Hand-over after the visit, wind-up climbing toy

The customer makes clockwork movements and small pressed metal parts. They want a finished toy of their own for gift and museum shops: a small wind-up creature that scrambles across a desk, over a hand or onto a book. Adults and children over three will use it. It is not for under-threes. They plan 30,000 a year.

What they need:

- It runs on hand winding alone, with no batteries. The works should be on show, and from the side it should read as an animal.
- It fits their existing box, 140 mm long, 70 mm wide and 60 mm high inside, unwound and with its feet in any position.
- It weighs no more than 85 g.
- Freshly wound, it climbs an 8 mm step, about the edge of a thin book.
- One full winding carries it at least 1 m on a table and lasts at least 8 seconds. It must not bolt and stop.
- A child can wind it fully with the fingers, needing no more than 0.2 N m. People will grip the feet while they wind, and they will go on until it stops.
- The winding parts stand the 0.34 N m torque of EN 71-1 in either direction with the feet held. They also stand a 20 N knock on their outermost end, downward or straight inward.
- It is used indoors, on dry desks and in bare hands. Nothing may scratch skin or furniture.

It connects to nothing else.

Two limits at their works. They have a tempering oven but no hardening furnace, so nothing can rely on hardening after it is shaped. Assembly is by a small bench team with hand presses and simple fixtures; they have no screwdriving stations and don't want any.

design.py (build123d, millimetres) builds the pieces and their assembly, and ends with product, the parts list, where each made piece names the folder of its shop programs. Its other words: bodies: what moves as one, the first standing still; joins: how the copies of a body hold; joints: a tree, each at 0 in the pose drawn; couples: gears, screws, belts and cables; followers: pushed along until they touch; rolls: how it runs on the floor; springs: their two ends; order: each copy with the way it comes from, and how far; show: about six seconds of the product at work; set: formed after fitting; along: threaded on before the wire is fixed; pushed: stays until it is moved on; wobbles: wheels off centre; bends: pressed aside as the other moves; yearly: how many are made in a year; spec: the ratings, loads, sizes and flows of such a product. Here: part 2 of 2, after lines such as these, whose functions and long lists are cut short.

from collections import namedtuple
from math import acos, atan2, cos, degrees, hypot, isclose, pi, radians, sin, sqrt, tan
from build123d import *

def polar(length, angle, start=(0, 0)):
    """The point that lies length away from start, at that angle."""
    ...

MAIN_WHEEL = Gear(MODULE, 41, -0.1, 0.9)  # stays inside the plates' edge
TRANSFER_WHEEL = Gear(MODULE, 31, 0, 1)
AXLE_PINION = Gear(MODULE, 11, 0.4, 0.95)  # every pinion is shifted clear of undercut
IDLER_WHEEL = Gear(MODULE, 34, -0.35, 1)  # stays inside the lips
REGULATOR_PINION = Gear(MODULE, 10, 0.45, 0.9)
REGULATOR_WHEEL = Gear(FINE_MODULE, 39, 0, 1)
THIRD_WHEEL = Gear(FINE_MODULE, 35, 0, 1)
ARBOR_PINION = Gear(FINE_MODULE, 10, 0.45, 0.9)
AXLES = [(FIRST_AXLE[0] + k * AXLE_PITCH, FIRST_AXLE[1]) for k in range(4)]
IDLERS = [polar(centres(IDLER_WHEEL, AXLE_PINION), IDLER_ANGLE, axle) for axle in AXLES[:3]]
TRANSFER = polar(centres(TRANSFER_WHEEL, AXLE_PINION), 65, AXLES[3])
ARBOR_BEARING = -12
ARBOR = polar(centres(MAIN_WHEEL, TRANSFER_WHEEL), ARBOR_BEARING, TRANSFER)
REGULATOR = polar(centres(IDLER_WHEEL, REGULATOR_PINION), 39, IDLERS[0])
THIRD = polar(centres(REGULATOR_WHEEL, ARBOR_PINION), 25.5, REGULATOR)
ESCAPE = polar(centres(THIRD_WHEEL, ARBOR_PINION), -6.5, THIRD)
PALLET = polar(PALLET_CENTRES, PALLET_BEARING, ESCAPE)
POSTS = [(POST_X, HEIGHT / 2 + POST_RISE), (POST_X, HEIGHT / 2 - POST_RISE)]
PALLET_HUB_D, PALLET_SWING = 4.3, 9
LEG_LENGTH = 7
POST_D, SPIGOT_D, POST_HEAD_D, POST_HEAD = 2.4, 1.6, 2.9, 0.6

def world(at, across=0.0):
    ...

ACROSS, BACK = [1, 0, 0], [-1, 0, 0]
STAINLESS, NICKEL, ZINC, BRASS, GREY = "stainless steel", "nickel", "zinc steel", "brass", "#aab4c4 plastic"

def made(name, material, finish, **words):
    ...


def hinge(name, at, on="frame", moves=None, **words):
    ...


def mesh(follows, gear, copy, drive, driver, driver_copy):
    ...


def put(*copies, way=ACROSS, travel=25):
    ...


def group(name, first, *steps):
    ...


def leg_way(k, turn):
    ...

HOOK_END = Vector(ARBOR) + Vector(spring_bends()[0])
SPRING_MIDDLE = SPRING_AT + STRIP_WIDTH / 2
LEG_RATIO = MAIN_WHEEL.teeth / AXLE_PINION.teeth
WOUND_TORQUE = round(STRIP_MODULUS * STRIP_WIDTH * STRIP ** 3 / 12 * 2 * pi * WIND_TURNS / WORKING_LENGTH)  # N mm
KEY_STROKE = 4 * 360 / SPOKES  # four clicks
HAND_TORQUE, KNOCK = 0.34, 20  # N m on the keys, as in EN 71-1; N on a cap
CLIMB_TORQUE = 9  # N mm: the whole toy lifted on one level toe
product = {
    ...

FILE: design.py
    "pieces": {
        **made("Right plate", "stainless steel 304", STAINLESS, set=True),
        **made("Left plate", "stainless steel 304", STAINLESS),
        **made("Tail post", "stainless steel 304", STAINLESS, set=True),
        "Eyelet": {"bought": "brass eyelet 3.5 x 2.5", "material": "brass C260", "finish": BRASS, "set": True},  # its hollow rim is drawn solid
        "Pallet rivet": {"bought": "aluminium tubular rivet 2 x 0.3 x 16", "material": "aluminium 5052-H32", "finish": "aluminium", "set": True},
        **made("Pallet spacer", "brass C360", BRASS),
        **made("Mainspring", "stainless spring steel 301", STAINLESS, flexible=True),  # power-spring temper, tensile strength 1900 or more
        **made("Arbor", "steel C45", NICKEL, set=True),  # bright drawn
        **made("Spring core", "acetal (POM)", GREY),
        **made("Click disc", "stainless spring steel 301", STAINLESS, flexible=True),
        **made("Arbor collar", "brass C360", BRASS),
        **made("Main wheel", "steel DC01", ZINC),  # half-hard strip, like the transfer and idler wheels
        "Red key": {"folder": "key", "material": "ABS", "finish": "#e8393c plastic"},
        "Green key": {"folder": "key", "material": "ABS", "finish": "#52c272 plastic"},
        **made("Key cap", "brass C360", BRASS),
        **made("Spindle", "cold-heading steel C10C", NICKEL),
        **made("Idler spindle", "cold-heading steel C10C", NICKEL),
        **made("Transfer wheel", "steel DC01", ZINC),
        **made("Idler wheel", "steel DC01", ZINC),
        **made("Leg axle", "stainless steel 304", STAINLESS, set=True),  # half-hard wire, yield 750 or more, in oiled collars
        **made("Axle pinion", "brass C360", BRASS),
        **made("Boot", "TPE", "#1c56d6 plastic"),
        **made("Regulator pinion", "brass C360", BRASS),
        **made("Regulator wheel", "acetal (POM)", GREY),
        **made("Third arbor", "brass C260", BRASS),
        **made("Third wheel", "acetal (POM)", GREY),
        **made("Escape arbor", "brass C260", BRASS),
        **made("Star wheel", "acetal (POM)", GREY),
        **made("Pallet", "PA6", "#b8bcc2 plastic"),
    },
    "bodies": {
        "frame": ["Right plate-1", "Left plate-1", "Tail post-1", "Tail post-2", "Eyelet-1", "Eyelet-2", "Pallet rivet-1", "Pallet spacer-1", "Mainspring-1"],
        "main wheel": ["Main wheel-1"],
        "arbor": ["Arbor-1", "Spring core-1", "Click disc-1", "Arbor collar-1", "Red key-1", "Green key-1", "Key cap-1", "Key cap-2"],
        "transfer": ["Idler spindle-4", "Transfer wheel-1"],
        **{f"axle {n}": [f"Leg axle-{n}", f"Axle pinion-{n}", f"Boot-{2 * n - 1}", f"Boot-{2 * n}"] for n in (1, 2, 3, 4)},
        **{f"idler {n}": [f"Idler spindle-{n}", f"Idler wheel-{n}"] for n in (1, 2, 3)},
        "regulator": ["Spindle-1", "Regulator pinion-1", "Regulator wheel-1"],
        "third": ["Third arbor-1", "Third wheel-1"],
        "escape": ["Escape arbor-1", "Star wheel-1"],
        "pallet": ["Pallet-1"],
    },
    "joins": [
        ["Right plate-1", "Left plate-1", "stake"],  # two folded tabs
        *[[copy, plate, "stake"] for copy in ("Tail post-1", "Tail post-2", "Pallet rivet-1") for plate in ("Left plate-1", "Right plate-1")],
        ["Eyelet-1", "Left plate-1", "stake"], ["Eyelet-2", "Right plate-1", "stake"],  # rolled over, like the pallet rivet
        *[[copy, "Arbor-1", "press"] for copy in ("Spring core-1", "Arbor collar-1", "Red key-1", "Green key-1", "Key cap-1", "Key cap-2")],
        ["Key cap-1", "Red key-1", "press"], ["Key cap-2", "Green key-1", "press"],
        ["Transfer wheel-1", "Idler spindle-4", "press"],
        *[[f"Idler wheel-{n}", f"Idler spindle-{n}", "press"] for n in (1, 2, 3)],
        *[[copy, f"Leg axle-{n}", "press"] for n in (1, 2, 3, 4) for copy in (f"Axle pinion-{n}", f"Boot-{2 * n - 1}", f"Boot-{2 * n}")],  # the boots over a drop of glue
        ["Regulator pinion-1", "Spindle-1", "press"], ["Regulator wheel-1", "Spindle-1", "press"],
        ["Third wheel-1", "Third arbor-1", "press"], ["Star wheel-1", "Escape arbor-1", "press"],
    ],
    "joints": [
        # The arbor runs in the plates and the wheel on the arbor; here the arbor hangs on the wheel, so that the click is one joint
        hinge("run", ARBOR, moves="main wheel"),
        hinge("wind", ARBOR, on="main wheel", moves="arbor", holds_by=["Click disc-1", "Main wheel-1"]),  # turns the winding way only
        hinge("transfer", TRANSFER),
        *[hinge(f"axle {k + 1}", at) for k, at in enumerate(AXLES)],
        *[hinge(f"idler {k + 1}", at) for k, at in enumerate(IDLERS)],
        hinge("regulator", REGULATOR), hinge("third", THIRD), hinge("escape", ESCAPE),
        hinge("pallet", PALLET, range=[-PALLET_SWING, PALLET_SWING]),
    ],
    "couples": [
        mesh("transfer", TRANSFER_WHEEL, "Transfer wheel-1", "run", MAIN_WHEEL, "Main wheel-1"),
        mesh("axle 4", AXLE_PINION, "Axle pinion-4", "transfer", TRANSFER_WHEEL, "Transfer wheel-1"),
        *[pair for n in (3, 2, 1) for pair in (
            mesh(f"idler {n}", IDLER_WHEEL, f"Idler wheel-{n}", f"axle {n + 1}", AXLE_PINION, f"Axle pinion-{n + 1}"),
            mesh(f"axle {n}", AXLE_PINION, f"Axle pinion-{n}", f"idler {n}", IDLER_WHEEL, f"Idler wheel-{n}"))],
        mesh("regulator", REGULATOR_PINION, "Regulator pinion-1", "idler 1", IDLER_WHEEL, "Idler wheel-1"),
        mesh("third", ARBOR_PINION, "Third arbor-1", "regulator", REGULATOR_WHEEL, "Regulator wheel-1"),
        mesh("escape", ARBOR_PINION, "Escape arbor-1", "third", THIRD_WHEEL, "Third wheel-1"),
    ],
    "followers": [{"joint": "pallet", "between": ["Pallet-1", "Star wheel-1"], "pushed": True}],
    "bends": [["Click disc-1", "Main wheel-1"]],
    # A spiral that tightens round its core, given by its two hooks
    "springs": [{"copy": "Mainspring-1", "from": ["frame", world(polar(-POST_D / 2, 90, POSTS[0]), SPRING_MIDDLE)], "to": ["arbor", world((HOOK_END.X, HOOK_END.Y), SPRING_MIDDLE)]}],
    "rolls": {"along": [0, -1, 0], "wheels": [[f"axle {n}", f"Boot-{2 * n - 1}", f"Boot-{2 * n}"] for n in (1, 2, 3, 4)], "driven_by": "axle 4", "wobbles": True},  # each boot is a wheel of one spoke
    "order": [
        {"put": ["Right plate-1"]},  # in a nest whose bushes hold the shafts upright
        put("Eyelet-2", way=BACK, travel=5),
        put("Tail post-1", "Tail post-2"),  # riveted on this side at once
        *[step for n in (1, 2, 3, 4) for step in (group(f"axle {n}", f"Leg axle-{n}", put(f"Axle pinion-{n}", way=BACK, travel=40)), put(f"@axle {n}", travel=45))],
        group("transfer", "Idler spindle-4", put("Transfer wheel-1", way=BACK)),
        group("motor", "Arbor-1", *[put(copy, way=BACK, travel=45) for copy in ("Spring core-1", "Main wheel-1", "Click disc-1", "Arbor collar-1")],
              put("@transfer", way=[0, *polar(-1, ARBOR_BEARING)], travel=15)), put("@motor", travel=55),
        *[step for n in (1, 2, 3) for step in (group(f"idler {n}", f"Idler spindle-{n}", put(f"Idler wheel-{n}")), put(f"@idler {n}", travel=40))],
        group("regulator", "Spindle-1", put("Regulator pinion-1", way=BACK), put("Regulator wheel-1")), put("@regulator", travel=40),
        group("escape", "Escape arbor-1", put("Star wheel-1", way=BACK)), put("@escape", travel=40),
        put("Pallet spacer-1", travel=40), put("Pallet-1", travel=40),  # on the sprung pilot pin of the riveting anvil, which the rivet pushes back
        group("third", "Third arbor-1", put("Third wheel-1")), put("@third", travel=40),
        put("Mainspring-1", travel=40),
        group("cover", "Left plate-1", put("Eyelet-1", travel=5)), put("@cover", travel=40),  # takes the arbor first, then the pointed wires, then the pivots
        put("Pallet rivet-1"),
        # Tabs, posts and rivet are closed, the legs bent in one fixture with the train's play shared, and the arbor pinched before the keys go on
        put("Red key-1", travel=10), put("Green key-1", way=BACK, travel=10),
        put("Key cap-1", travel=6), put("Key cap-2", way=BACK, travel=6),
        *[put(f"Boot-{2 * k + 1 + side}", way=leg_way(k, 180 * side), travel=LEG_LENGTH) for k in range(4) for side in (0, 1)],
    ],
    "show": [{"move": {"wind": -KEY_STROKE}, "seconds": 2}, {"move": {"run": KEY_STROKE}, "seconds": 4, "steady": True}],
    "spec": {
        "size": [63.5, 127, 50.8],
        "grams": 74,
        "work": [{"drive": "run", "by": "motor", "out": "axle 1", "travel": round(360 * LEG_RATIO), "newtons": CLIMB_TORQUE, "rated": WOUND_TORQUE / 2}],
        "loads": [{"joint": "wind", "newton_metres": HAND_TORQUE}, *[{"on": "Key cap-1", "newtons": KNOCK, "way": way} for way in ([0, 0, -1], BACK)]],
    },
}
